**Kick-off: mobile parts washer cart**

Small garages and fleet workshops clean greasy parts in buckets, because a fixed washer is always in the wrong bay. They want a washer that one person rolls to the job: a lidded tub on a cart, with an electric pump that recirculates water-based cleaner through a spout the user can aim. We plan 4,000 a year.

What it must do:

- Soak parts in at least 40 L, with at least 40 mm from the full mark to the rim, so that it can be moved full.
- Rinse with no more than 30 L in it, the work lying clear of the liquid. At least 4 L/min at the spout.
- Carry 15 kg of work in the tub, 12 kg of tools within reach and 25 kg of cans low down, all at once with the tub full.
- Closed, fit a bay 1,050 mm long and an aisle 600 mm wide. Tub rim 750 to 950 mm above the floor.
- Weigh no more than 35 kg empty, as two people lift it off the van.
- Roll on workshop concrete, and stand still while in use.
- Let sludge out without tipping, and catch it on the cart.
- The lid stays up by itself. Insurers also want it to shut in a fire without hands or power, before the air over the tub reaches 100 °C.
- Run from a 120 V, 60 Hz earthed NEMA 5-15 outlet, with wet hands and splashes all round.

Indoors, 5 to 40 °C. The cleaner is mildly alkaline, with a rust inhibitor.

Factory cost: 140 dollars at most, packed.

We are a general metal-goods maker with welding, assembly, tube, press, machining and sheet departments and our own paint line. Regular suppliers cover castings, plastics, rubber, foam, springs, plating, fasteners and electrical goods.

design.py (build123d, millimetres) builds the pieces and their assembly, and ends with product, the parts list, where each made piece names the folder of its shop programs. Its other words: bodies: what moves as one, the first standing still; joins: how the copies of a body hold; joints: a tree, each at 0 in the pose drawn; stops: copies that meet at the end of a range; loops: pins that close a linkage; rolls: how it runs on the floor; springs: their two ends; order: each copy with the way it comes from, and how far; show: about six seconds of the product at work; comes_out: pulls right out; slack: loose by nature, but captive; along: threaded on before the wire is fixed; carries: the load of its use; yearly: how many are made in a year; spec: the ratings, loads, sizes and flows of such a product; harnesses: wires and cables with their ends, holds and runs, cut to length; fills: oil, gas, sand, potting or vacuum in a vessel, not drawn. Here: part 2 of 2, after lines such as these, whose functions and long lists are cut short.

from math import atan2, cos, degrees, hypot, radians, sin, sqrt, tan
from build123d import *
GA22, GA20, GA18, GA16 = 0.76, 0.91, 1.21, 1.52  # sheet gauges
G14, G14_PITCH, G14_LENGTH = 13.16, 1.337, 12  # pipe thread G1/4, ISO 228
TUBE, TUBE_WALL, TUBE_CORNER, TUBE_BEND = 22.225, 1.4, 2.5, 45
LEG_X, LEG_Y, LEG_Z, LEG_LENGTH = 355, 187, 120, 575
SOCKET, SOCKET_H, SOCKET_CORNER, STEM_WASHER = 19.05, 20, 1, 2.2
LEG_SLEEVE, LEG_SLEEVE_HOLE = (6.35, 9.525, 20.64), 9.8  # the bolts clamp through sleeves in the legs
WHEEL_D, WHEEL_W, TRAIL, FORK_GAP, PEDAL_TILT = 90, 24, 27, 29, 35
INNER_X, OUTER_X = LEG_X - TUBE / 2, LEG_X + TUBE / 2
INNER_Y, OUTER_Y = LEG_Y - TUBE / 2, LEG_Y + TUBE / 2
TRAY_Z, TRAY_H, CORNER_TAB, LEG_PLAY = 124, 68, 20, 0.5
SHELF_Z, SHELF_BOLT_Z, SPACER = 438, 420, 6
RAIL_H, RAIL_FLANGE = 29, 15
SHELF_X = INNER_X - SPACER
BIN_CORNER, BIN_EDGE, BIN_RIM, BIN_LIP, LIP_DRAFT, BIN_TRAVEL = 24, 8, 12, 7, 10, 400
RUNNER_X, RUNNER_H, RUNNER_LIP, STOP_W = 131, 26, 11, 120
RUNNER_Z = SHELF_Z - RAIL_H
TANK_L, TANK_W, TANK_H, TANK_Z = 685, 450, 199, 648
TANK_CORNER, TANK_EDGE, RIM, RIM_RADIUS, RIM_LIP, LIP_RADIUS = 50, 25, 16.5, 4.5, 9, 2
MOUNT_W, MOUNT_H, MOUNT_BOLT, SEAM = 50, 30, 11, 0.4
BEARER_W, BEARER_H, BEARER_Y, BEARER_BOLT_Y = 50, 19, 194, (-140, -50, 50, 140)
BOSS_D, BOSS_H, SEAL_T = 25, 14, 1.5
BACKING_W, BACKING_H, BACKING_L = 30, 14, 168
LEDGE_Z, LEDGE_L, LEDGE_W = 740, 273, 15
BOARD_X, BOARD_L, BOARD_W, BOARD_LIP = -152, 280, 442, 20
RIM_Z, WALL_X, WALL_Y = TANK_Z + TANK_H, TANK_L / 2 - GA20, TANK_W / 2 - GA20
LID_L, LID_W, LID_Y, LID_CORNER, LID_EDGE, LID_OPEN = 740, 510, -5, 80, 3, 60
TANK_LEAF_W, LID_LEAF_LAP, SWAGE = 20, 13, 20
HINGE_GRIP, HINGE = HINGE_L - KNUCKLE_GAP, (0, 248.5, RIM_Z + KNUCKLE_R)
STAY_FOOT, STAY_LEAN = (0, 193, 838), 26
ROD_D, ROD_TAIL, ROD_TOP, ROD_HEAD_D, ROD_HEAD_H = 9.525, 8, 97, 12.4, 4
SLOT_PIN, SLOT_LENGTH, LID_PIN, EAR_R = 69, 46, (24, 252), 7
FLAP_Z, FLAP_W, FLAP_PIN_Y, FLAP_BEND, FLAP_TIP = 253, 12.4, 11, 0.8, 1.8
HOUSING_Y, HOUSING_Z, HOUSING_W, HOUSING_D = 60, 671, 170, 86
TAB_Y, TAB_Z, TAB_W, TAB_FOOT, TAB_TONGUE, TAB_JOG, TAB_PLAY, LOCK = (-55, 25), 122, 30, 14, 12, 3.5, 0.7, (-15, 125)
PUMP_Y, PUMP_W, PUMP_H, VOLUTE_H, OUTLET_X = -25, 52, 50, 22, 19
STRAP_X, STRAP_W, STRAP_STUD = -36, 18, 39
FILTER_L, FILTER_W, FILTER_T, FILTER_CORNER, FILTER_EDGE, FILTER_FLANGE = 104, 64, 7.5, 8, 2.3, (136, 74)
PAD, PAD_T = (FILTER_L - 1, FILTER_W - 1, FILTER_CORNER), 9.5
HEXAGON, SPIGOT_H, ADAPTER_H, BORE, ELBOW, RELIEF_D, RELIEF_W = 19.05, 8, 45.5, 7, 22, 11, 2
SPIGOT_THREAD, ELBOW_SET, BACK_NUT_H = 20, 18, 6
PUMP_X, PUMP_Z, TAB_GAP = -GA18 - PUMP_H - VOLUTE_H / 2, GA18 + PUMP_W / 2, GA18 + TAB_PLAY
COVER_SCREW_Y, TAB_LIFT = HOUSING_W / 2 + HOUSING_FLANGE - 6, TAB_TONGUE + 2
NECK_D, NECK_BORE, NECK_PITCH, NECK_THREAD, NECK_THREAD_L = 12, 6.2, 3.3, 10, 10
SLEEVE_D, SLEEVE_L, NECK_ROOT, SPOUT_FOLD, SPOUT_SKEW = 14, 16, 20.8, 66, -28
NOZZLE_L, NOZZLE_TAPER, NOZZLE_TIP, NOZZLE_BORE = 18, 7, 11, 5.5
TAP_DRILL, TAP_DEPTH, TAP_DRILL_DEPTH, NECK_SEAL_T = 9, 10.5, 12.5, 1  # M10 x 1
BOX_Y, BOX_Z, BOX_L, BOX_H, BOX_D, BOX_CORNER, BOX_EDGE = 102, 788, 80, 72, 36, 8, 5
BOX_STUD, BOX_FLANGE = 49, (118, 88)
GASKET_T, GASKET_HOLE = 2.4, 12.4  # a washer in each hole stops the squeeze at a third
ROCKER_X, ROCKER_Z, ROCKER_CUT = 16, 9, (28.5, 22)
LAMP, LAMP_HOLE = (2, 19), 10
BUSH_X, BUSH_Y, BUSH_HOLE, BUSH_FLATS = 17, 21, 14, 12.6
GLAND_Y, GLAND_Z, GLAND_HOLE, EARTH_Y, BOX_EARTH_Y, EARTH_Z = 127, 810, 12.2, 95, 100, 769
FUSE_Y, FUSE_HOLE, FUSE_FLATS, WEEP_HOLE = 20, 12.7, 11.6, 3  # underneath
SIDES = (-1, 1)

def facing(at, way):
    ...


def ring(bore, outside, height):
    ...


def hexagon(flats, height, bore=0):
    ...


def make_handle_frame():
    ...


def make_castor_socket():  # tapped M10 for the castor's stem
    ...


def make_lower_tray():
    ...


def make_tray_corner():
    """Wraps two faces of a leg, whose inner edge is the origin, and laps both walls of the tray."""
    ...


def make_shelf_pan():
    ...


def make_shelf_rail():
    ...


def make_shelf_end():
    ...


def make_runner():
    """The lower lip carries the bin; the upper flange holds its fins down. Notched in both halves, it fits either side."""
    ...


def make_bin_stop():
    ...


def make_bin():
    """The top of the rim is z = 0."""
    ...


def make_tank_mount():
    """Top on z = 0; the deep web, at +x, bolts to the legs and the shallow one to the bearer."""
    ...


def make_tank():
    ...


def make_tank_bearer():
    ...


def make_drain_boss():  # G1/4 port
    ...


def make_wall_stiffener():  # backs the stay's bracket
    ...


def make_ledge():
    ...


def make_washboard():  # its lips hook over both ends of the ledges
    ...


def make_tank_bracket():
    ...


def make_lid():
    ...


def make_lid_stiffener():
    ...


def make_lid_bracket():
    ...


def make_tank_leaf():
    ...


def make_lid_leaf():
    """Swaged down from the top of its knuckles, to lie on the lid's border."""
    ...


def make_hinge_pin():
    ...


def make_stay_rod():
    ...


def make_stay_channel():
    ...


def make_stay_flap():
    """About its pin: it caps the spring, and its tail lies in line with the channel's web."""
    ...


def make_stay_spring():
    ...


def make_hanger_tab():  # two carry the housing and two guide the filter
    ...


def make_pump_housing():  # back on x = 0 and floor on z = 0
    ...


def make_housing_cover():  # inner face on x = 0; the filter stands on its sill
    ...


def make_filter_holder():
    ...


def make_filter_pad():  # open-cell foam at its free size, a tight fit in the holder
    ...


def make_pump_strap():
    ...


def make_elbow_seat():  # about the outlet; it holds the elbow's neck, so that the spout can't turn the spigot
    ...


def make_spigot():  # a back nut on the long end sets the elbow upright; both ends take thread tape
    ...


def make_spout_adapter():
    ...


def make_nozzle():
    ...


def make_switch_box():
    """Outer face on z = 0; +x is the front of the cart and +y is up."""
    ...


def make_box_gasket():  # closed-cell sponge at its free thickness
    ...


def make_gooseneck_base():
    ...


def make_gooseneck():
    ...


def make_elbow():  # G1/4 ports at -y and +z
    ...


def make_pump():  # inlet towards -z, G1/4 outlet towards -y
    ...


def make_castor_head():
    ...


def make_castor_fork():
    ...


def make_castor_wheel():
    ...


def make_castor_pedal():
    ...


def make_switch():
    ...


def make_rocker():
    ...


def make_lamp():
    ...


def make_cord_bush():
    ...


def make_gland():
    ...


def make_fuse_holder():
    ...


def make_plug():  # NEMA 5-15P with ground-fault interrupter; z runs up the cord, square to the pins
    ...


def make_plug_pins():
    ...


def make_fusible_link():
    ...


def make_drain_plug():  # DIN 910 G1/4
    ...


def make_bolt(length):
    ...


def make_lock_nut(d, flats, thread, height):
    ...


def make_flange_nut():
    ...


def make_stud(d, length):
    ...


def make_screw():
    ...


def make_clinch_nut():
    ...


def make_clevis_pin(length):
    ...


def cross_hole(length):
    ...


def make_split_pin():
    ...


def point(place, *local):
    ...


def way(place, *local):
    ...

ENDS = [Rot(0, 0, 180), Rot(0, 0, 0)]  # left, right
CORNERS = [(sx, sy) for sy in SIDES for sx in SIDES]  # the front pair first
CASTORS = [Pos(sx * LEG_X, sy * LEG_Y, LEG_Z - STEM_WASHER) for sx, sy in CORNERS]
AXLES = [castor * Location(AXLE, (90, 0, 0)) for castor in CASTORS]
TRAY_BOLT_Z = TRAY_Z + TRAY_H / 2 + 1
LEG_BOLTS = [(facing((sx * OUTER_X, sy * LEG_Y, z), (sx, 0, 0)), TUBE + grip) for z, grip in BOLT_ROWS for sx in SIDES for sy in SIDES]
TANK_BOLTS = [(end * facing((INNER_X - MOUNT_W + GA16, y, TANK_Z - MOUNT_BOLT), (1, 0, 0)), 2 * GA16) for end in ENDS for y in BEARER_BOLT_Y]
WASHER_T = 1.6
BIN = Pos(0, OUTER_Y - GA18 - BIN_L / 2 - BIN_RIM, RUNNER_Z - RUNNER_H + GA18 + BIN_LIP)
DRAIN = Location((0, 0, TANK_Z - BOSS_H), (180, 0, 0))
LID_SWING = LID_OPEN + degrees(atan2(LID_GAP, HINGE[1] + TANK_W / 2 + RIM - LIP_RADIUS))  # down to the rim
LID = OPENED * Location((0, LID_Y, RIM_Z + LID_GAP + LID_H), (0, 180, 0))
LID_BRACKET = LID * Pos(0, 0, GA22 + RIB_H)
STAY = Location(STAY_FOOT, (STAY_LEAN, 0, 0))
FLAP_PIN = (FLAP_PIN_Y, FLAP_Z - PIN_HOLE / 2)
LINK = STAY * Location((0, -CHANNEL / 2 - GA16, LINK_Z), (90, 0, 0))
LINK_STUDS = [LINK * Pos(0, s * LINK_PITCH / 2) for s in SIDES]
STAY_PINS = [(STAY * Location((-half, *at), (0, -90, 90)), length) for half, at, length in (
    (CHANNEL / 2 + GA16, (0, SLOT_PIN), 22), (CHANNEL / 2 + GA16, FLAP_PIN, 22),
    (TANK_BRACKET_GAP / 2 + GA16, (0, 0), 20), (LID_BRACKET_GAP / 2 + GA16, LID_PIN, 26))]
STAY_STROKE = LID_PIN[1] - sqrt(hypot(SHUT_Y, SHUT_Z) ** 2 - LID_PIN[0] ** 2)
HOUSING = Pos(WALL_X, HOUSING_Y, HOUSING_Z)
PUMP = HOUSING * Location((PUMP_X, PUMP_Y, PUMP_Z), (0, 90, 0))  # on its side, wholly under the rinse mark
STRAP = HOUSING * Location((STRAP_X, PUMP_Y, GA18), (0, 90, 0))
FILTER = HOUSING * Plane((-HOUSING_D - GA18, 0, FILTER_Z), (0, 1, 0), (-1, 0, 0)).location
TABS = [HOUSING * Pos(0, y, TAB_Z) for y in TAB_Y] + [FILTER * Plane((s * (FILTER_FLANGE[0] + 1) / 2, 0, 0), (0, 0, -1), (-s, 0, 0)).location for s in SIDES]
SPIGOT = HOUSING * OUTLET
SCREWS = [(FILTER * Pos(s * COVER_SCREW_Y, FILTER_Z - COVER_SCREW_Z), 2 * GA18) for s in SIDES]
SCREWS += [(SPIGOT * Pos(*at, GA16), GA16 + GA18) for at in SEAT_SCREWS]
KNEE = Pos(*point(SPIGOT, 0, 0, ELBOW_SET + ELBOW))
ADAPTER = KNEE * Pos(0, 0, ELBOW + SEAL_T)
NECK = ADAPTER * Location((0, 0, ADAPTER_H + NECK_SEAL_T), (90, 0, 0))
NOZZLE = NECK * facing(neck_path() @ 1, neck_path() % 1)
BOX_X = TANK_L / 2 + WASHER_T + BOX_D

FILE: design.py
BOX = Plane((BOX_X, BOX_Y, BOX_Z), (0, -1, 0), (-1, 0, 0)).location
ROCKER_SEAT = Plane((BOX_L / 2, ROCKER_Z, BOX_D - ROCKER_X), (0, -1, 0), (1, 0, 0)).location
ROCKER_PIVOT = Location((0, 0, 1.1), (90, 0, 0))
LAMP_SEAT = Location((*LAMP, 0), (180, 0, 0))
BUSH_SEAT, WEEP_SEAT, FUSE_SEAT = (Location((x, -BOX_H / 2, BOX_D - BUSH_X), (90, 0, 0)) for x in (-BUSH_Y, 0, FUSE_Y))
KEYED_HOLES = [(BUSH_SEAT, BUSH_HOLE, BUSH_FLATS), (FUSE_SEAT, FUSE_HOLE, FUSE_FLATS)]
SWITCH, BUSH, FUSE = BOX * ROCKER_SEAT, BOX * BUSH_SEAT, BOX * FUSE_SEAT
GLAND = facing((WALL_X, GLAND_Y, GLAND_Z), (-1, 0, 0))
PLUG = facing((241, 50, 461), (8, 0, 9))
PLUG_PINS = PLUG * Plane((-24, 0, 0), (0, -1, 0), (1, 0, 0)).location  # the earth pin is nearest the cord
TANK_EARTH = facing((TANK_L / 2, EARTH_Y, EARTH_Z), (1, 0, 0))
BOX_EARTH = facing((BOX_X - GA20, BOX_EARTH_Y, EARTH_Z), (-1, 0, 0))
STUDS = [  # M4 weld studs, and the grip of each
    *[(facing((TANK_L / 2, BOX_Y + s * BOX_STUD, BOX_Z), (1, 0, 0)), WASHER_T + GA20) for s in SIDES],
    (HOUSING * facing((0, *LOCK), (-1, 0, 0)), GA18),
    *[(STRAP * facing((0, s * STRAP_STUD, 0), (-1, 0, 0)), GA18) for s in SIDES]]
EARTH_STUDS = [(place, 3.4) for place in (TANK_EARTH, BOX_EARTH)]  # each nut's seat, over two ring terminals and a lock washer

if __name__ == "__main__":
    frame, socket, corner, rail, shelf_end = make_handle_frame(), make_castor_socket(), make_tray_corner(), make_shelf_rail(), make_shelf_end()
    runner, mount, bearer, ledge, tab = make_runner(), make_tank_mount(), make_tank_bearer(), make_ledge(), make_hanger_tab()
    head, fork, wheel, pedal = make_castor_head(), make_castor_fork(), make_castor_wheel(), make_castor_pedal()
    leg_bolt, shelf_bolt, tank_bolt = make_bolt(35), make_bolt(40), make_bolt(16)
    lock_nut, clinch_nut, washer = make_lock_nut(6, 10, 5.2, 7), make_clinch_nut(), ring(6.4, 12, WASHER_T)
    stud, flange_nut, screw, split_pin, seal = make_stud(4, 10), make_flange_nut(), make_screw(), make_split_pin(), ring(14, 18, SEAL_T)
    assembly = Compound(children=[
        Pos(0, 0, TANK_Z) * make_tank(),  # Tank-1
        *[end * Pos(LEG_X, 0, LEG_Z) * frame for end in ENDS],  # Handle frame
        *[place * Pos(0, 0, STEM_WASHER) * socket for place in CASTORS],  # Castor socket
        *[place * ring(10.2, 18.1, STEM_WASHER) for place in CASTORS],  # Spring washer
        *[place * head for place in CASTORS[:2]],  # Brake castor head
        *[place * fork for place in CASTORS[:2]],  # Brake castor fork
        *[place * wheel for place in AXLES[:2]],  # Brake castor wheel
        *[place * Location((0, 0, FORK_GAP / 2 + 2.7), -PEDAL_TILT) * pedal for place in AXLES[:2]],  # Brake castor pedal
        *[place * head for place in CASTORS[2:]],  # Castor head
        *[place * fork for place in CASTORS[2:]],  # Castor fork
        *[place * wheel for place in AXLES[2:]],  # Castor wheel
        Pos(0, 0, TRAY_Z) * make_lower_tray(),  # Lower tray-1
        *[Plane((sx * INNER_X, sy * INNER_Y, TRAY_BOLT_Z), (sx, 0, 0), (0, 0, sx * sy)).location * corner for sx, sy in CORNERS],  # Tray corner
        Pos(0, 0, SHELF_Z) * make_shelf_pan(),  # Shelf pan-1
        *[end * Location((0, OUTER_Y, SHELF_Z - RAIL_H / 2), (90, 0, 0)) * rail for end in ENDS],  # Shelf rail
        *[end * Pos(SHELF_X, 0, SHELF_Z) * shelf_end for end in ENDS],  # Shelf end
        *[end * Pos(RUNNER_X, 0, RUNNER_Z) * runner for end in ENDS],  # Runner
        Pos(0, OUTER_Y, RUNNER_Z) * make_bin_stop(),  # Bin stop-1
        BIN * make_bin(),  # Bin-1
        *[end * facing((SHELF_X, s * LEG_Y, SHELF_BOLT_Z), (1, 0, 0)) * ring(6.4, 18, SPACER) for end in ENDS for s in SIDES],  # Spacer
        *[end * Pos(INNER_X - MOUNT_W / 2, 0, TANK_Z) * mount for end in ENDS],  # Tank mount
        *[end * Pos(INNER_X - MOUNT_W - BEARER_W / 2, 0, TANK_Z) * bearer for end in ENDS],  # Tank bearer
        *[place * Pos(0, 0, TUBE_WALL - TUBE) * ring(*LEG_SLEEVE) for place, _ in LEG_BOLTS],  # Leg sleeve
        *[place * Pos(0, 0, WASHER_T) * leg_bolt for place, _ in LEG_BOLTS[:8]],  # Leg bolt
        *[place * Pos(0, 0, WASHER_T) * shelf_bolt for place, _ in LEG_BOLTS[8:]],  # Shelf bolt
        *[place * Pos(0, 0, WASHER_T) * tank_bolt for place, _ in TANK_BOLTS],  # Tank bolt
        *[place * washer for place, _ in LEG_BOLTS + TANK_BOLTS],  # Washer
        *[place * Location((0, 0, -grip), (180, 0, 0)) * lock_nut for place, grip in LEG_BOLTS + TANK_BOLTS],  # Lock nut
        Pos(0, 0, TANK_Z - BOSS_H) * make_drain_boss(),  # Drain boss-1
        *[place * seal for place in (DRAIN, KNEE * Pos(0, 0, ELBOW))],  # Seal
        DRAIN * Pos(0, 0, SEAL_T) * make_drain_plug(),  # Drain plug-1
        *[Pos(BOARD_X, 0, LEDGE_Z) * end * Pos(0, WALL_Y) * ledge for end in ENDS],  # Ledge
        Pos(BOARD_X, 0, LEDGE_Z + GA16) * make_washboard(),  # Washboard-1
        Location((0, WALL_Y, STAY_FOOT[2]), (90, 0, 0)) * make_tank_bracket(),  # Tank bracket-1
        Pos(0, TANK_W / 2, RIM_Z - RIM_RADIUS - BACKING_L / 2) * make_wall_stiffener(),  # Wall stiffener-1
        Pos(HINGE) * make_tank_leaf(),  # Tank leaf-1
        Location(HINGE, (SWAGE - LID_OPEN, 180, 0)) * make_lid_leaf(),  # Lid leaf-1
        Location(HINGE, (0, 90, 0)) * make_hinge_pin(),  # Hinge pin-1
        LID * make_lid(),  # Lid-1
        LID * Pos(0, 0, GA22) * make_lid_stiffener(),  # Lid stiffener-1
        LID_BRACKET * make_lid_bracket(),  # Lid bracket-1
        STAY * make_stay_rod(),  # Stay rod-1
        STAY * make_stay_channel(),  # Stay channel-1
        STAY * Pos(0, *FLAP_PIN) * make_stay_flap(),  # Stay flap-1
        STAY * Pos(0, 0, ROD_TOP) * make_stay_spring(),  # Stay spring-1
        LINK * make_fusible_link(),  # Fusible link-1
        *[place * make_stud(3, 8) for place in LINK_STUDS],  # Link stud
        *[place * Pos(0, 0, 1) * ring(3.2, 9, 1) for place in LINK_STUDS],  # Link washer
        *[place * Pos(0, 0, 2) * make_lock_nut(3, 5.5, 2.4, 4) for place in LINK_STUDS],  # Link nut
        *[place * make_clevis_pin(length) for place, length in STAY_PINS[:2]],  # Channel pin
        STAY_PINS[2][0] * make_clevis_pin(STAY_PINS[2][1]),  # Rod pin-1
        STAY_PINS[3][0] * make_clevis_pin(STAY_PINS[3][1]),  # Lid pin-1
        *[place * Pos(0, 0, 3.6 - length) * ring(5.3, 10, 1) for place, length in STAY_PINS],  # Pin washer
        *[place * cross_hole(length) * split_pin for place, length in STAY_PINS],  # Split pin
        *[place * tab for place in TABS],  # Hanger tab
        HOUSING * make_pump_housing(),  # Pump housing-1
        HOUSING * Pos(-HOUSING_D, 0, 0) * make_housing_cover(),  # Housing cover-1
        FILTER * Pos(0, 0, TAB_GAP + FILTER_T - GA22 - PAD_T) * make_filter_pad(),  # Filter pad-1
        FILTER * Location((0, 0, TAB_GAP + FILTER_T), (180, 0, 0)) * make_filter_holder(),  # Filter holder-1
        *[place * screw for place, _ in SCREWS],  # Screw
        *[place * Location((0, 0, -grip), (180, 0, 0)) * clinch_nut for place, grip in SCREWS],  # Clinch nut
        PUMP * make_pump(),  # Pump-1
        STRAP * make_pump_strap(),  # Pump strap-1
        SPIGOT * make_spigot(),  # Spigot-1
        SPIGOT * Pos(0, 0, ELBOW_SET - BACK_NUT_H) * hexagon(22, BACK_NUT_H, G14),  # Back nut-1
        KNEE * Rot(0, 0, 180) * make_elbow(),  # Elbow-1
        SPIGOT * make_elbow_seat(),  # Elbow seat-1
        ADAPTER * make_spout_adapter(),  # Spout adapter-1
        NECK * make_gooseneck_base(),  # Gooseneck base-1
        NECK * make_gooseneck(),  # Gooseneck-1
        *[place * ring(10.2, 13.5, NECK_SEAL_T) for place in (ADAPTER * Pos(0, 0, ADAPTER_H), NOZZLE)],  # Spout seal
        NOZZLE * Pos(0, 0, NECK_SEAL_T) * make_nozzle(),  # Nozzle-1
        *[place * stud for place, _ in STUDS + EARTH_STUDS],  # Stud
        *[place * Pos(0, 0, seat - 0.8) * ring(4.3, 8, 0.8) for place, seat in EARTH_STUDS],  # Lock washer
        *[place * Pos(0, 0, sheet) * washer for place, sheet in STUDS + [(at, 0) for at, _ in STUDS[:2]]],  # Stud washer
        *[place * Pos(0, 0, seat) * flange_nut for place, seat in [(at, sheet + WASHER_T) for at, sheet in STUDS] + EARTH_STUDS],  # Stud nut
        BOX * make_switch_box(),  # Switch box-1
        BOX * Pos(0, 0, BOX_D + (WASHER_T - GASKET_T) / 2) * make_box_gasket(),  # Box gasket-1
        SWITCH * make_switch(),  # Switch-1
        SWITCH * ROCKER_PIVOT * Rot(0, 0, -8) * make_rocker(),  # Rocker-1
        BOX * LAMP_SEAT * make_lamp(),  # Lamp-1
        BUSH * make_cord_bush(),  # Cord bush-1
        FUSE * make_fuse_holder(),  # Fuse holder-1
        GLAND * make_gland(),  # Gland-1
        GLAND * ring(12.2, 15, 1.25),  # Gland seal-1
        GLAND * Pos(0, 0, -GA20 - 5) * hexagon(18, 5, 12),  # Gland nut-1
        PLUG * make_plug(),  # Plug-1
        PLUG_PINS * make_plug_pins(),  # Plug pins-1
    ])


# ---- Product

X, Y, Z = [1, 0, 0], [0, 1, 0], [0, 0, 1]
LEFT, FRONT, DOWN = [-1, 0, 0], [0, -1, 0], [0, 0, -1]
GREY, BLACK, ZINC, STAINLESS = "#d4d5d3 paint", "black paint", "zinc steel", "stainless steel 304"
BRAKE_CASTOR, CASTOR = "swivel castor 90 x 24, M10 x 20, side brake, 60 kg", "swivel castor 90 x 24, M10 x 20, 60 kg"
CASTOR_NAMES = [f"{kind} %s-{n}" for kind in ("Brake castor", "Castor") for n in (1, 2)]
GOOSENECK = "lined flexible spout 12 x 430, M10x1 both ends, holds 1 N m by friction"
CABLE_GLAND = "sealed gland M12 x 1.5 for cable 6, with its ring, IP68"
ROCKER_SWITCH, MAINS_PLUG = "splash-proof rocker switch 31 x 25, cut-out 28.5 x 22, 2-pole, 16 A, 250 V, with panel seal", "NEMA mains plug 5-15P, right-angled, splash-proof, with ground-fault interrupter 5 mA, 120 V, 15 A"


def copies(name, *numbers):
    return [f"{name}-{n}" for n in numbers]


def made(finish, *names, material="steel DC01", **more):
    return {name: {"folder": name.lower().replace(" ", "_"), "material": material, "finish": finish, **more} for name in names}


def bought(name, material=ZINC, finish=ZINC, **more):
    return {"bought": name, "material": material, "finish": finish, **more}


def thread(male, d, pitch, start, end, place=Pos()):
    return {"male": male, "d": d, "pitch": pitch, "from": point(place, 0, 0, start), "to": point(place, 0, 0, end)}


def pipe(male, start, end, place=Pos()):
    return thread(male, G14, G14_PITCH, start, end, place)


def put(names, side=None, travel=60):
    return {"put": [names] if isinstance(names, str) else names, **({"from": side, "travel": travel} if side else {})}


def weldment(name, base, *parts):
    """A group that is welded up aside; each part is (copy, the copy that it is welded to, the side that it comes from)."""
    WELDS.extend([on, part, "weld"] for part, on, _ in parts)
    return {"group": name, "steps": [put(base), *[put(part, side, 30) for part, _, side in parts]]}


def bolt_row(row, bolt, start):
    steps = []
    for k, out, inward in ((0, LEFT, X), (2, X, LEFT)):
        first = 4 * row + k + 1
        steps += [put(copies(name, n, n + 1), out, 45) for name, n in (("Leg sleeve", first), ("Washer", first), (bolt, start + k))]
        steps += [{"put": [f"Lock nut-{n}"], "path": [[18 * inward[0], 0, 0], [0, 25 * s, 0], [0, 0, -40 if row else 60]]}
                  for n, s in ((first, 1), (first + 1, -1))]
    return steps


def bolt_tank(side, numbers):
    later = [n + len(LEG_BOLTS) for n in numbers]
    return [{"put": names, "path": [[reach * side, 0, 0], [0, 0, -40]]}
            for names, reach in ((copies("Washer", *later), 5), (copies("Tank bolt", *numbers), 20), (copies("Lock nut", *later), -15))]


def nuts_on(side, *numbers):
    return [put(copies(name, *numbers), side, 15) for name in ("Stud washer", "Stud nut")]


def pin_in(pin, n):
    return [{"put": [pin], "path": [[-30, 0, 0], [0, -150, 75]]}, put(f"Pin washer-{n}", X, 15), put(f"Split pin-{n}", way(STAY, *Z), 9)]


def hinge(name, on, moves, at, axis, **more):
    return {"name": name, "type": "hinge", "on": on, "moves": moves, "at": list(at), "axis": axis, **more}


WELDS = [[name, "Shelf rail-2", "weld"] for name in copies("Runner", 1, 2)]  # laps by spot, studs by gun; corners, boss and sockets by MIG; stay brackets by TIG
WELDS += [[name, rail, "weld"] for name in copies("Shelf end", 1, 2) for rail in copies("Shelf rail", 1, 2)]
ORDER = [
    weldment("tray", "Lower tray-1", *[(name, "Lower tray-1", Z) for name in copies("Tray corner", 1, 2, 3, 4)]),
    weldment("left frame", "Handle frame-1", *[(name, "Handle frame-1", DOWN) for name in copies("Castor socket", 1, 3)]),
    weldment("right frame", "Handle frame-2", *[(name, "Handle frame-2", DOWN) for name in copies("Castor socket", 2, 4)]),
    weldment("shelf", "Shelf pan-1", *[(name, "Shelf pan-1", DOWN) for name in copies("Shelf rail", 1, 2) + copies("Shelf end", 1, 2)],
             ("Runner-1", "Shelf rail-1", DOWN), ("Runner-2", "Shelf rail-1", DOWN), ("Bin stop-1", "Shelf rail-2", DOWN)),
    weldment("tank", "Tank-1", *[(name, "Tank-1", side) for side, names in (
        (DOWN, ["Drain boss-1", "Tank bearer-1", "Tank bearer-2", "Wall stiffener-1"]), (Y, ["Ledge-1"]), (FRONT, ["Ledge-2", "Tank bracket-1"]),
        (Z, ["Tank leaf-1"]), (LEFT, ["Hanger tab-1", "Hanger tab-2", "Stud-3"]), (X, copies("Stud", 1, 2, 6))) for name in names]),
    weldment("lid", "Lid stiffener-1", ("Lid bracket-1", "Lid stiffener-1", way(LID, *Z)), ("Lid-1", "Lid stiffener-1", way(LID, *DOWN)),
             ("Lid leaf-1", "Lid-1", way(LID, *DOWN))),
    weldment("housing", "Pump housing-1", ("Stud-4", "Pump housing-1", Z), ("Stud-5", "Pump housing-1", Z)),
    weldment("cover", "Housing cover-1", *[(name, "Housing cover-1", LEFT) for name in copies("Hanger tab", 3, 4)]),
    weldment("box", "Switch box-1", ("Stud-7", "Switch box-1", LEFT)),
    weldment("channel", "Stay channel-1", ("Link stud-1", "Stay channel-1", way(LINK, *Z))),
    weldment("flap", "Stay flap-1", ("Link stud-2", "Stay flap-1", way(LINK, *Z))),
    {"group": "plunger", "steps": [put("Stay rod-1"), put("Stay spring-1", way(STAY, *Z))]},
    {"group": "stay", "steps": [  # the link goes on unloaded; the plunger is then pushed home and pinned
        put("@channel"), put("@flap", way(STAY, *Z)), *pin_in("Channel pin-2", 2),
        *[put(names, way(LINK, *Z)) for names in ("Fusible link-1", copies("Link washer", 1, 2), copies("Link nut", 1, 2))],
        put("@plunger", way(STAY, *DOWN), 220), *pin_in("Channel pin-1", 1)]},
    {"group": "pump unit", "steps": [
        put("@housing"), put(copies("Clinch nut", 1, 2), X, 10), put(copies("Clinch nut", 3, 4), Y, 10), put("Pump-1", LEFT, 100), put("Spigot-1", FRONT),
        put("Pump strap-1", Z, 180), *nuts_on(Z, 4, 5), put("Back nut-1", FRONT), put("Elbow-1", FRONT),
        put("Elbow seat-1", Z), put(copies("Screw", 3, 4), FRONT), put("Seal-2", Z), put("Spout adapter-1", Z)]},
    {"group": "filter", "steps": [put("Filter holder-1"), put("Filter pad-1", X)]},
    {"group": "switch box", "steps": [
        put("@box"), put(["Switch-1", "Rocker-1"], FRONT), put("Lamp-1", X), put("Fuse holder-1", DOWN), put("Cord bush-1", DOWN),
        put("Lock washer-2", LEFT), put("Stud nut-7", LEFT)]},
    put("@tray"), put("@left frame", LEFT), put("@right frame", X), *bolt_row(0, "Leg bolt", 1),
    put("@shelf", FRONT, 420), put(copies("Spacer", 1, 2, 3, 4), DOWN), *bolt_row(2, "Shelf bolt", 1),
    put("Tank mount-1", X), put("Tank mount-2", LEFT), *bolt_row(1, "Leg bolt", 5),
    put(copies("Spring washer", 1, 2, 3, 4), DOWN),
    *[put([name % part for part in ("head", "fork", "wheel", "pedal")[:4 if "Brake" in name else 3]], DOWN) for name in CASTOR_NAMES],
    put("@tank", Z, 260), *bolt_tank(-1, range(1, 5)), *bolt_tank(1, range(5, 9)), put("Seal-1", DOWN), put("Drain plug-1", DOWN),
    put(["Gland-1", "Gland seal-1"], LEFT), put("Gland nut-1", X, 20), put(copies("Stud washer", 6, 7), X, 15), put("Box gasket-1", X, 130),
    {"put": ["@pump unit"], "path": [[0, 0, TAB_LIFT], [-40, 0, 0], [0, 0, 200]]}, *nuts_on(LEFT, 3), put("Lock washer-1", X, 15), put("Stud nut-6", X, 15),
    put("@switch box", X, 125), *nuts_on(X, 1, 2),
    {"put": ["Plug-1", "Plug pins-1"], "path": [[0, 0, 20], [0, -340, 0]]},  # it is moulded on the cord and comes with it, over the shelf's edge
    put("@cover", LEFT, 100), put(copies("Screw", 1, 2), LEFT), put("@filter", Z, 220),
    put("Washboard-1", Z, 200), put("@lid", Z), put("Hinge pin-1", X, 600),
    {"put": ["@stay"], "path": [way(STAY, 0, -30, 0), [0, -300, 150]]}, *pin_in("Rod pin-1", 3), *pin_in("Lid pin-1", 4),
    *[put(names, Z, 20) for names in ("Spout seal-1", ["Gooseneck base-1", "Gooseneck-1"])],
    *[put(name, way(NOZZLE, *Z), 20) for name in ("Spout seal-2", "Nozzle-1")], put("Bin-1", FRONT, BIN_TRAVEL + 20),
]


def end(copy, by, place, at, out, **more):
    return {"on": copy, "by": by, "at": point(place, *at), "out": way(place, *out), **more}


def lug(stud, place, layer, out, **more):
    return {"on": stud, "by": "ring M4", "at": point(place, 0, 0, 0.2 + 0.8 * layer), "out": out, "row": way(place, *Z), **more}


def switch_tabs(x):
    return end("Switch-1", "spade 6.3", SWITCH, (x, 0, -26), DOWN, fitted_in_place=True,
               pins={"L": point(SWITCH, x, -5.5, -26), "N": point(SWITCH, x, 5.5, -26)})


SERVICE_LOOP = 150  # the box is wired while it is held clear of the tank
CORES = {"L": "black", "N": "white", "PE": "green"}
TIES = {f"tie {n}": {"tie": "Tank mount-2", "at": [INNER_X + 4.2, y, TANK_Z - MOUNT_H + 5], "along": along, "after": "Stud nut-1"}
        for n, (y, along) in enumerate(((125, [0, -3, -4]), (25, [0, 4, 3]), (108, [0, -3, -4]), (45, [0, 4, 3])), 1)}
HARNESSES = [
    {"name": "Cord", "after": "Cord bush-1",
     "ends": {"plug": end("Plug pins-1", "mould", PLUG, (0, 0, 46), Z, drawn="Plug-1"),
              "strip": {"by": "strip", "at": point(BUSH, 0, 0, -15), "along": Z},
              "fuse": end("Fuse holder-1", "solder", FUSE, (-1.4, 0, -24), LEFT, pins={"1": point(FUSE, -1.4, -3, -24), "2": point(FUSE, -1.4, 3, -24)}),
              "switch": switch_tabs(10),
              "earth": lug("Stud-7", BOX_EARTH, 1, Z)},
     "holds": {"bush": {"by": "Cord bush-1", "at": point(BUSH, 0, 0, 0), "along": Z}, **TIES},
     "runs": [["bush", 135, "tie 1", 500, [350, -20, 510], [350, -85, 550], "tie 2", 150, [357, 90, 660], "tie 3",
               400, [350, -5, 535], [350, -55, 555], "tie 4", 330, [366, 100, 650], [350, 110, 590], "plug"],
              ["bush", 15, "strip"], ["strip", 46, "fuse"], ["strip", 36, "switch"], ["strip", 95, "earth"]],
     "cables": [{"kind": "SJT 3x0.82 mains cable", "d": 7.8, "from": "plug", "to": "strip",
                 "cores": [[net, net, net, colour, 0.5] for net, colour in CORES.items()]}],
     "wires": [["L", "strip.L", "fuse.1", "AWG18 black", 0.5], ["LF", "fuse.2", "switch.L", "AWG18 black", 0.5],
               ["N", "strip.N", "switch.N", "AWG18 white", 0.5], ["PE", "strip.PE", "earth.1", "AWG18 green"]]},
    {"name": "Pump lead", "after": "Stud nut-3",
     "ends": {"pump": end("Pump-1", "lead", PUMP, (-PUMP_W / 2, 12, PUMP_H - 4), LEFT),
              "strip": {"by": "strip", "at": point(GLAND, 0, 0, -11), "along": X},
              "switch": switch_tabs(0),
              "lamp": end("Lamp-1", "solder", BOX * LAMP_SEAT, (0, 0, -13), DOWN),
              "earth": lug("Stud-6", TANK_EARTH, 1, Y, fitted_in_place=True)},
     "holds": {"gland": {"by": "Gland-1", "at": point(GLAND, 0, 0, 10), "along": X}},
     "runs": [["pump", 150, "gland"], ["gland", 21, "strip"], ["strip", SERVICE_LOOP - 10, [370, 130, 800], [368, 128, 780], [356, 112, 790], [358, 128, 800], "switch"],
              ["strip", SERVICE_LOOP, [362, 136, 800], [350, 136, 760], [348, 122, 762], [348, 120, 795], "earth"], ["switch", 55, "lamp"]],
     "cables": [{"kind": "3x0.75 oil-resistant mains cable", "d": 6.2, "from": "pump", "to": "strip",
                 "cores": [[net, net, net, colour, 0.5] for net, colour in zip(("L1", "N1", "PE"), CORES.values())]}],
     "wires": [["L1", "strip.L1", "switch.L", "0.75 mm2 black", 0.5], ["N1", "strip.N1", "switch.N", "0.75 mm2 white", 0.5],
               ["PE", "strip.PE", "earth.1", "0.75 mm2 green"],
               ["L1", "switch.L", "lamp.1", "AWG22 black", 0.01], ["N1", "switch.N", "lamp.2", "AWG22 white", 0.01]]},
    {"name": "Earth strap", "after": "Cord bush-1",
     "ends": {"tank": lug("Stud-6", TANK_EARTH, 2, Z, after="Stud nut-3"), "box": lug("Stud-7", BOX_EARTH, 2, Y)},
     "runs": [["tank", SERVICE_LOOP, [348, 95, 815], [360, 118, 819], [374, 136, 812], [374, 136, 775], "box"]], "wires": [["PE", "tank.1", "box.1", "AWG18 green"]]},
]

product = {
    "name": "Mobile parts washer",
    "yearly": 4000,
    "pieces": {
        **made(GREY, "Tank", "Tank bearer", "Tank bracket", "Wall stiffener", "Tank leaf", "Ledge", "Washboard", "Hanger tab", "Lower tray", "Tray corner",
               "Shelf pan", "Shelf rail", "Shelf end", "Runner", "Bin stop", "Pump housing", "Housing cover", "Pump strap", "Filter holder", "Elbow seat",
               "Switch box"),
        **made(BLACK, "Lid", "Lid stiffener", "Lid bracket", "Lid leaf", "Tank mount"),
        **made(ZINC, "Stay channel", "Stay flap"),
        **made(ZINC, "Stay rod", material="cold-heading steel C10C"),
        **made(ZINC, "Hinge pin", material="cold-heading steel C10C", set=True),
        **made(ZINC, "Stay spring", material="spring steel"),
        **made(BLACK, "Handle frame", material="mild steel S235"),
        **made(BLACK, "Castor socket", material="mild steel S235", threads=[thread(False, 10, 1.5, 0, SOCKET_H)]),
        **made(GREY, "Drain boss", material="mild steel S235", threads=[pipe(False, 0, BOSS_H)]),
        **made("brass", "Spigot", material="brass C360",
               threads=[pipe(True, -RELIEF_W, -G14_LENGTH), pipe(True, SPIGOT_H + RELIEF_W, SPIGOT_H + SPIGOT_THREAD)]),
        **made("brass", "Spout adapter", material="brass C360",
               threads=[pipe(True, -RELIEF_W, -G14_LENGTH), thread(False, NECK_THREAD, 1, ADAPTER_H, ADAPTER_H - TAP_DEPTH)]),
        **made("chrome", "Nozzle", material="brass C360", threads=[thread(False, NECK_THREAD, 1, 0, TAP_DEPTH)]),
        **made("black plastic", "Bin", material="PP"),
        **made("dark grey foam", "Filter pad", "Box gasket", material="foam"),
        **{name: piece for kind, unit in (("Brake castor", BRAKE_CASTOR), ("Castor", CASTOR)) for name, piece in (
            (f"{kind} head", bought(unit, grams=70, threads=[thread(True, 10, 1.5, 0, 20)])),
            (f"{kind} fork", bought(unit, grams=170)),
            (f"{kind} wheel", bought(unit, "rubber", "black rubber", grams=150)))},
        "Brake castor pedal": bought(BRAKE_CASTOR, grams=20),
        "Leg bolt": {"bought": "ISO4017 M6x35"}, "Shelf bolt": {"bought": "ISO4017 M6x40"}, "Tank bolt": {"bought": "ISO4017 M6x16"},
        "Washer": {"bought": "ISO7089 M6"}, "Lock nut": {"bought": "ISO7040 M6"},
        "Spacer": bought("round spacer M6 x 6, bore 6.4, outside 18, black zinc-plated steel", finish="blackened steel"),
        "Leg sleeve": bought("round spacer 1/4 x 3/8 x 13/16 inch, zinc-plated steel"),
        "Spring washer": bought("spring lock washer M10, DIN 127 B, 10.2 x 18.1 x 2.2"),
        "Stud washer": bought("plain washer 6.4 x 12 x 1.6, stainless A2", STAINLESS, STAINLESS),  # passes over the stud's weld flange
        "Stud": bought("weld stud M4 x 10, ISO 13918 PT", "mild steel S235", threads=[thread(True, 4, 0.7, 2, 10)]),
        "Lock washer": bought("serrated lock washer M4, DIN 6798 A, 4.3 x 8"),
        "Stud nut": bought("serrated flange nut M4, stainless A2", STAINLESS, STAINLESS, threads=[thread(False, 4, 0.7, 0, 4.6)]),
        "Link stud": bought("weld stud M3 x 8, ISO 13918 PT", "mild steel S235", threads=[thread(True, 3, 0.5, 2, 8)]),
        "Link washer": bought("thick washer M3, DIN 7349, 3.2 x 9 x 1"), "Link nut": {"bought": "ISO10511 M3"},
        "Screw": {"bought": "ISO7045 M4x6 A2", "material": STAINLESS},
        "Clinch nut": bought("self-clinching nut M4, stainless A2", STAINLESS, STAINLESS, threads=[thread(False, 4, 0.7, 2, -0.9)]),
        **{name: bought(f"clevis pin ISO2341 B 5 x {length}, 1.2 mm cross hole, zinc-plated")
           for name, (_, length) in zip(("Channel pin", "Rod pin", "Lid pin"), STAY_PINS[1:])},
        "Pin washer": {"bought": "ISO7089 M5"},
        "Split pin": bought("opened split pin ISO1234 1.2 x 10, zinc-plated steel", flexible=True),
        "Fusible link": bought("fusible link 74 C, 13 to 200 N", "brass", "nickel"),
        "Drain plug": bought("screw plug DIN910 G1/4, steel, hexagon head 13", threads=[pipe(True, -RELIEF_W, -G14_LENGTH)]),
        "Seal": bought("flat sealing ring DIN 7603 14 x 18 x 1.5, copper", "copper", "copper"),
        "Spout seal": bought("flat sealing ring DIN 7603 10 x 13.5 x 1, copper, for M10", "copper", "copper"),
        "Back nut": bought("pipe lock nut DIN 431 G1/4, 22 x 6, brass", "brass", "brass", threads=[pipe(False, 0, BACK_NUT_H)]),
        "Elbow": bought("elbow G1/4 female, brass", "brass", "brass", threads=[pipe(False, ELBOW, ELBOW - 13, turn) for turn in (Pos(), Rot(90, 0, 0))]),
        "Pump": bought("submersible pump 120 V 30 W, 20 L/min, G1/4 outlet, thermally protected", "PA6", "black plastic", grams=450,
                       threads=[pipe(False, -GA18, -GA18 - 13, PUMP.inverse() * SPIGOT)]),
        "Gooseneck base": bought(GOOSENECK, "brass", "chrome", grams=13, threads=[thread(True, NECK_THREAD, 1, 0, NECK_THREAD_L, Rot(90, 0, 0))]),
        "Gooseneck": bought(GOOSENECK, "steel", "chrome", grams=210, threads=[thread(True, NECK_THREAD, 1, 0, NECK_THREAD_L, NECK.inverse() * NOZZLE)]),
        "Switch": bought(ROCKER_SWITCH, "PA6", "black plastic", grams=11), "Rocker": bought(ROCKER_SWITCH, "PC", "red plastic", grams=4),
        "Lamp": bought("snap-in neon indicator lamp 10 mm, 120 V 0.2 W, with panel seal", "PC", "red plastic"),
        "Cord bush": bought("snap-in cord strain relief for SJT 18/3, panel 1", "PA6", "black plastic"),
        "Fuse holder": bought("snap-in panel fuse holder 5 x 20, hole 12.7 with flats 11.6, with fuse T 1 A 250 V", "PBT-GF30 V0", "black plastic"),
        "Gland": bought(CABLE_GLAND, "PA6", "black plastic", threads=[thread(True, 12, 1.5, 0, -7)]),
        "Gland seal": bought(CABLE_GLAND, "rubber NBR", "black rubber"),  # 1.25 free, squeezed to 1
        "Gland nut": bought("gland locknut M12 x 1.5, nylon", "PA6", "black plastic", threads=[thread(False, 12, 1.5, 0, 5)]),
        "Plug": bought(MAINS_PLUG, "PC", "black plastic", grams=110), "Plug pins": bought(MAINS_PLUG, "brass", "nickel", grams=7),
    },
    "bodies": {
        "cart": ["Tank-1"],
        "lid": ["Lid-1", "Lid stiffener-1", "Lid bracket-1", "Lid leaf-1", "Lid pin-1", "Pin washer-4", "Split pin-4"],
        "rod": ["Stay rod-1", "Stay spring-1", "Channel pin-1", "Pin washer-1", "Split pin-1"],
        # The flap is fast only while the link is whole: in a fire it swings 120 degrees and the spring relaxes on its rod
        "channel": ["Stay channel-1", "Stay flap-1", "Fusible link-1", "Channel pin-2", "Pin washer-2", "Split pin-2",
                    *copies("Link stud", 1, 2), *copies("Link washer", 1, 2), *copies("Link nut", 1, 2)],
        "spout": ["Gooseneck-1", "Spout seal-2", "Nozzle-1"], "bin": ["Bin-1"], "rocker": ["Rocker-1"], "plug": ["Plug-1", "Plug pins-1"],
        "filter": ["Filter holder-1", "Filter pad-1"],
        **{f"{part} {n}": [name % part] for n, name in enumerate(CASTOR_NAMES, 1) for part in ("fork", "wheel")},
        **{f"pedal {n}": [f"Brake castor pedal-{n}"] for n in (1, 2)},
    },
    "joins": WELDS + [
        ["Hinge pin-1", "Tank leaf-1", "stake"], ["Washboard-1", "Ledge-1", "rests"], ["Washboard-1", "Ledge-2", "rests"],
        ["Stay spring-1", "Stay rod-1", "press"], ["Filter pad-1", "Filter holder-1", "press"],
        *[[name, "Switch box-1", "snap"] for name in ("Switch-1", "Lamp-1", "Fuse holder-1", "Cord bush-1")],
        *[[f"Clinch nut-{n}", "Pump housing-1", "press"] for n in range(1, 5)]],
    "joints": [
        hinge("spout", "cart", "spout", point(NECK, 0, NECK_ROOT, 0), way(Rot(0, 0, SPOUT_SKEW), *X), range=[0, SPOUT_FOLD],
              holds_by=["Gooseneck-1", "Gooseneck base-1"]),
        hinge("lid", "cart", "lid", HINGE, X, range=[0, LID_SWING], after={"spout": SPOUT_FOLD}),
        hinge("stay swing", "lid", "channel", point(STAY, 0, *LID_PIN), X),
        {"name": "stay", "type": "slide", "on": "channel", "moves": "rod", "at": STAY_FOOT, "axis": way(STAY, *Z), "range": [0, STAY_STROKE]},
        {"name": "bin", "type": "slide", "on": "cart", "moves": "bin", "at": BIN.position, "axis": FRONT, "range": [0, BIN_TRAVEL], "comes_out": True},
        {"name": "filter", "type": "slide", "on": "cart", "moves": "filter", "at": FILTER.position, "axis": Z, "range": [0, TANK_H], "comes_out": True},
        hinge("switch", "cart", "rocker", (SWITCH * ROCKER_PIVOT).position, way(SWITCH * ROCKER_PIVOT, *Z), range=[0, 16], holds_by=["Rocker-1", "Switch-1"]),
        # The plug hangs free on its cord
        {"name": "plug", "type": "ball", "on": "cart", "moves": "plug", "at": point(PLUG, 0, 0, 46), "axis": way(PLUG, *Z), "slack": True},
        *[hinge(f"swivel {n}", "cart", f"fork {n}", place.position, Z) for n, place in enumerate(CASTORS, 1)],
        *[hinge(f"wheel {n}", f"fork {n}", f"wheel {n}", place.position, Y) for n, place in enumerate(AXLES, 1)],
        *[hinge(f"brake {n}", f"fork {n}", f"pedal {n}", place.position, FRONT, range=[0, 2 * PEDAL_TILT],
                holds_by=[f"Brake castor pedal-{n}", f"Brake castor fork-{n}"]) for n, place in enumerate(AXLES[:2], 1)],
    ],
    "loops": [{"between": ["rod", "cart"], "at": STAY_FOOT, "axis": X}],
    "stops": [{"joint": "lid", "at": LID_SWING, "between": ["Lid-1", "Tank-1"]},
              {"joint": "lid", "at": 0, "between": ["Channel pin-1", "Stay channel-1"]},
              {"joint": "bin", "at": 0, "between": ["Bin-1", "Bin stop-1"]},
              {"joint": "filter", "at": 0, "between": ["Filter holder-1", "Housing cover-1"]}],
    "springs": [{"copy": "Stay spring-1", "from": ["rod", point(STAY, 0, 0, ROD_TOP)], "to": ["channel", point(STAY, 0, 0, FLAP_Z)]}],
    "rolls": {"along": X, "wheels": [[f"wheel {n}", name % "wheel"] for n, name in enumerate(CASTOR_NAMES, 1)]},
    "harnesses": HARNESSES,
    "order": ORDER,
    "show": [
        {"move": {"switch": 16}, "seconds": 0.3}, {"light": True, "seconds": 0.7}, {"move": {"switch": 0}, "light": False, "seconds": 0.3},
        {"move": {"spout": SPOUT_FOLD, "bin": 180}, "seconds": 0.9}, {"move": {"lid": LID_SWING, "bin": 0}, "seconds": 1.2},
        {"move": {"roll": 200}, "seconds": 1}, {"move": {"lid": 0, "brake 1": 2 * PEDAL_TILT, "brake 2": 2 * PEDAL_TILT}, "seconds": 1.2},
        {"move": {"spout": 0}, "seconds": 0.8}],
    "carries": [{"on": ["Washboard-1"], "newtons": 200}, {"on": ["Shelf pan-1"], "newtons": 150}, {"on": ["Lower tray-1"], "newtons": 300}],
    "fills": [{"in": "Tank-1", "of": "water", "litres": 45}],  # to the soak mark; water-based cleaner with rust inhibitor
    "spec": {"volts": 120, "watts": 30, "size": [935, None, None],
             "mates": [["Drain boss-1", "G1/4 port"], ["Spout adapter-1", "G1/4 male"]],
             # 0.3 bar is the pump's head with no flow; the spout passes about 5.7 L/min
             "flows": [{"of": "water", "bar": 0.3, "bore": NOZZLE_BORE, "in": point(PUMP, 0, 0, -VOLUTE_H / 2), "out": point(NOZZLE, 0, 0, NOZZLE_L)}]},
}
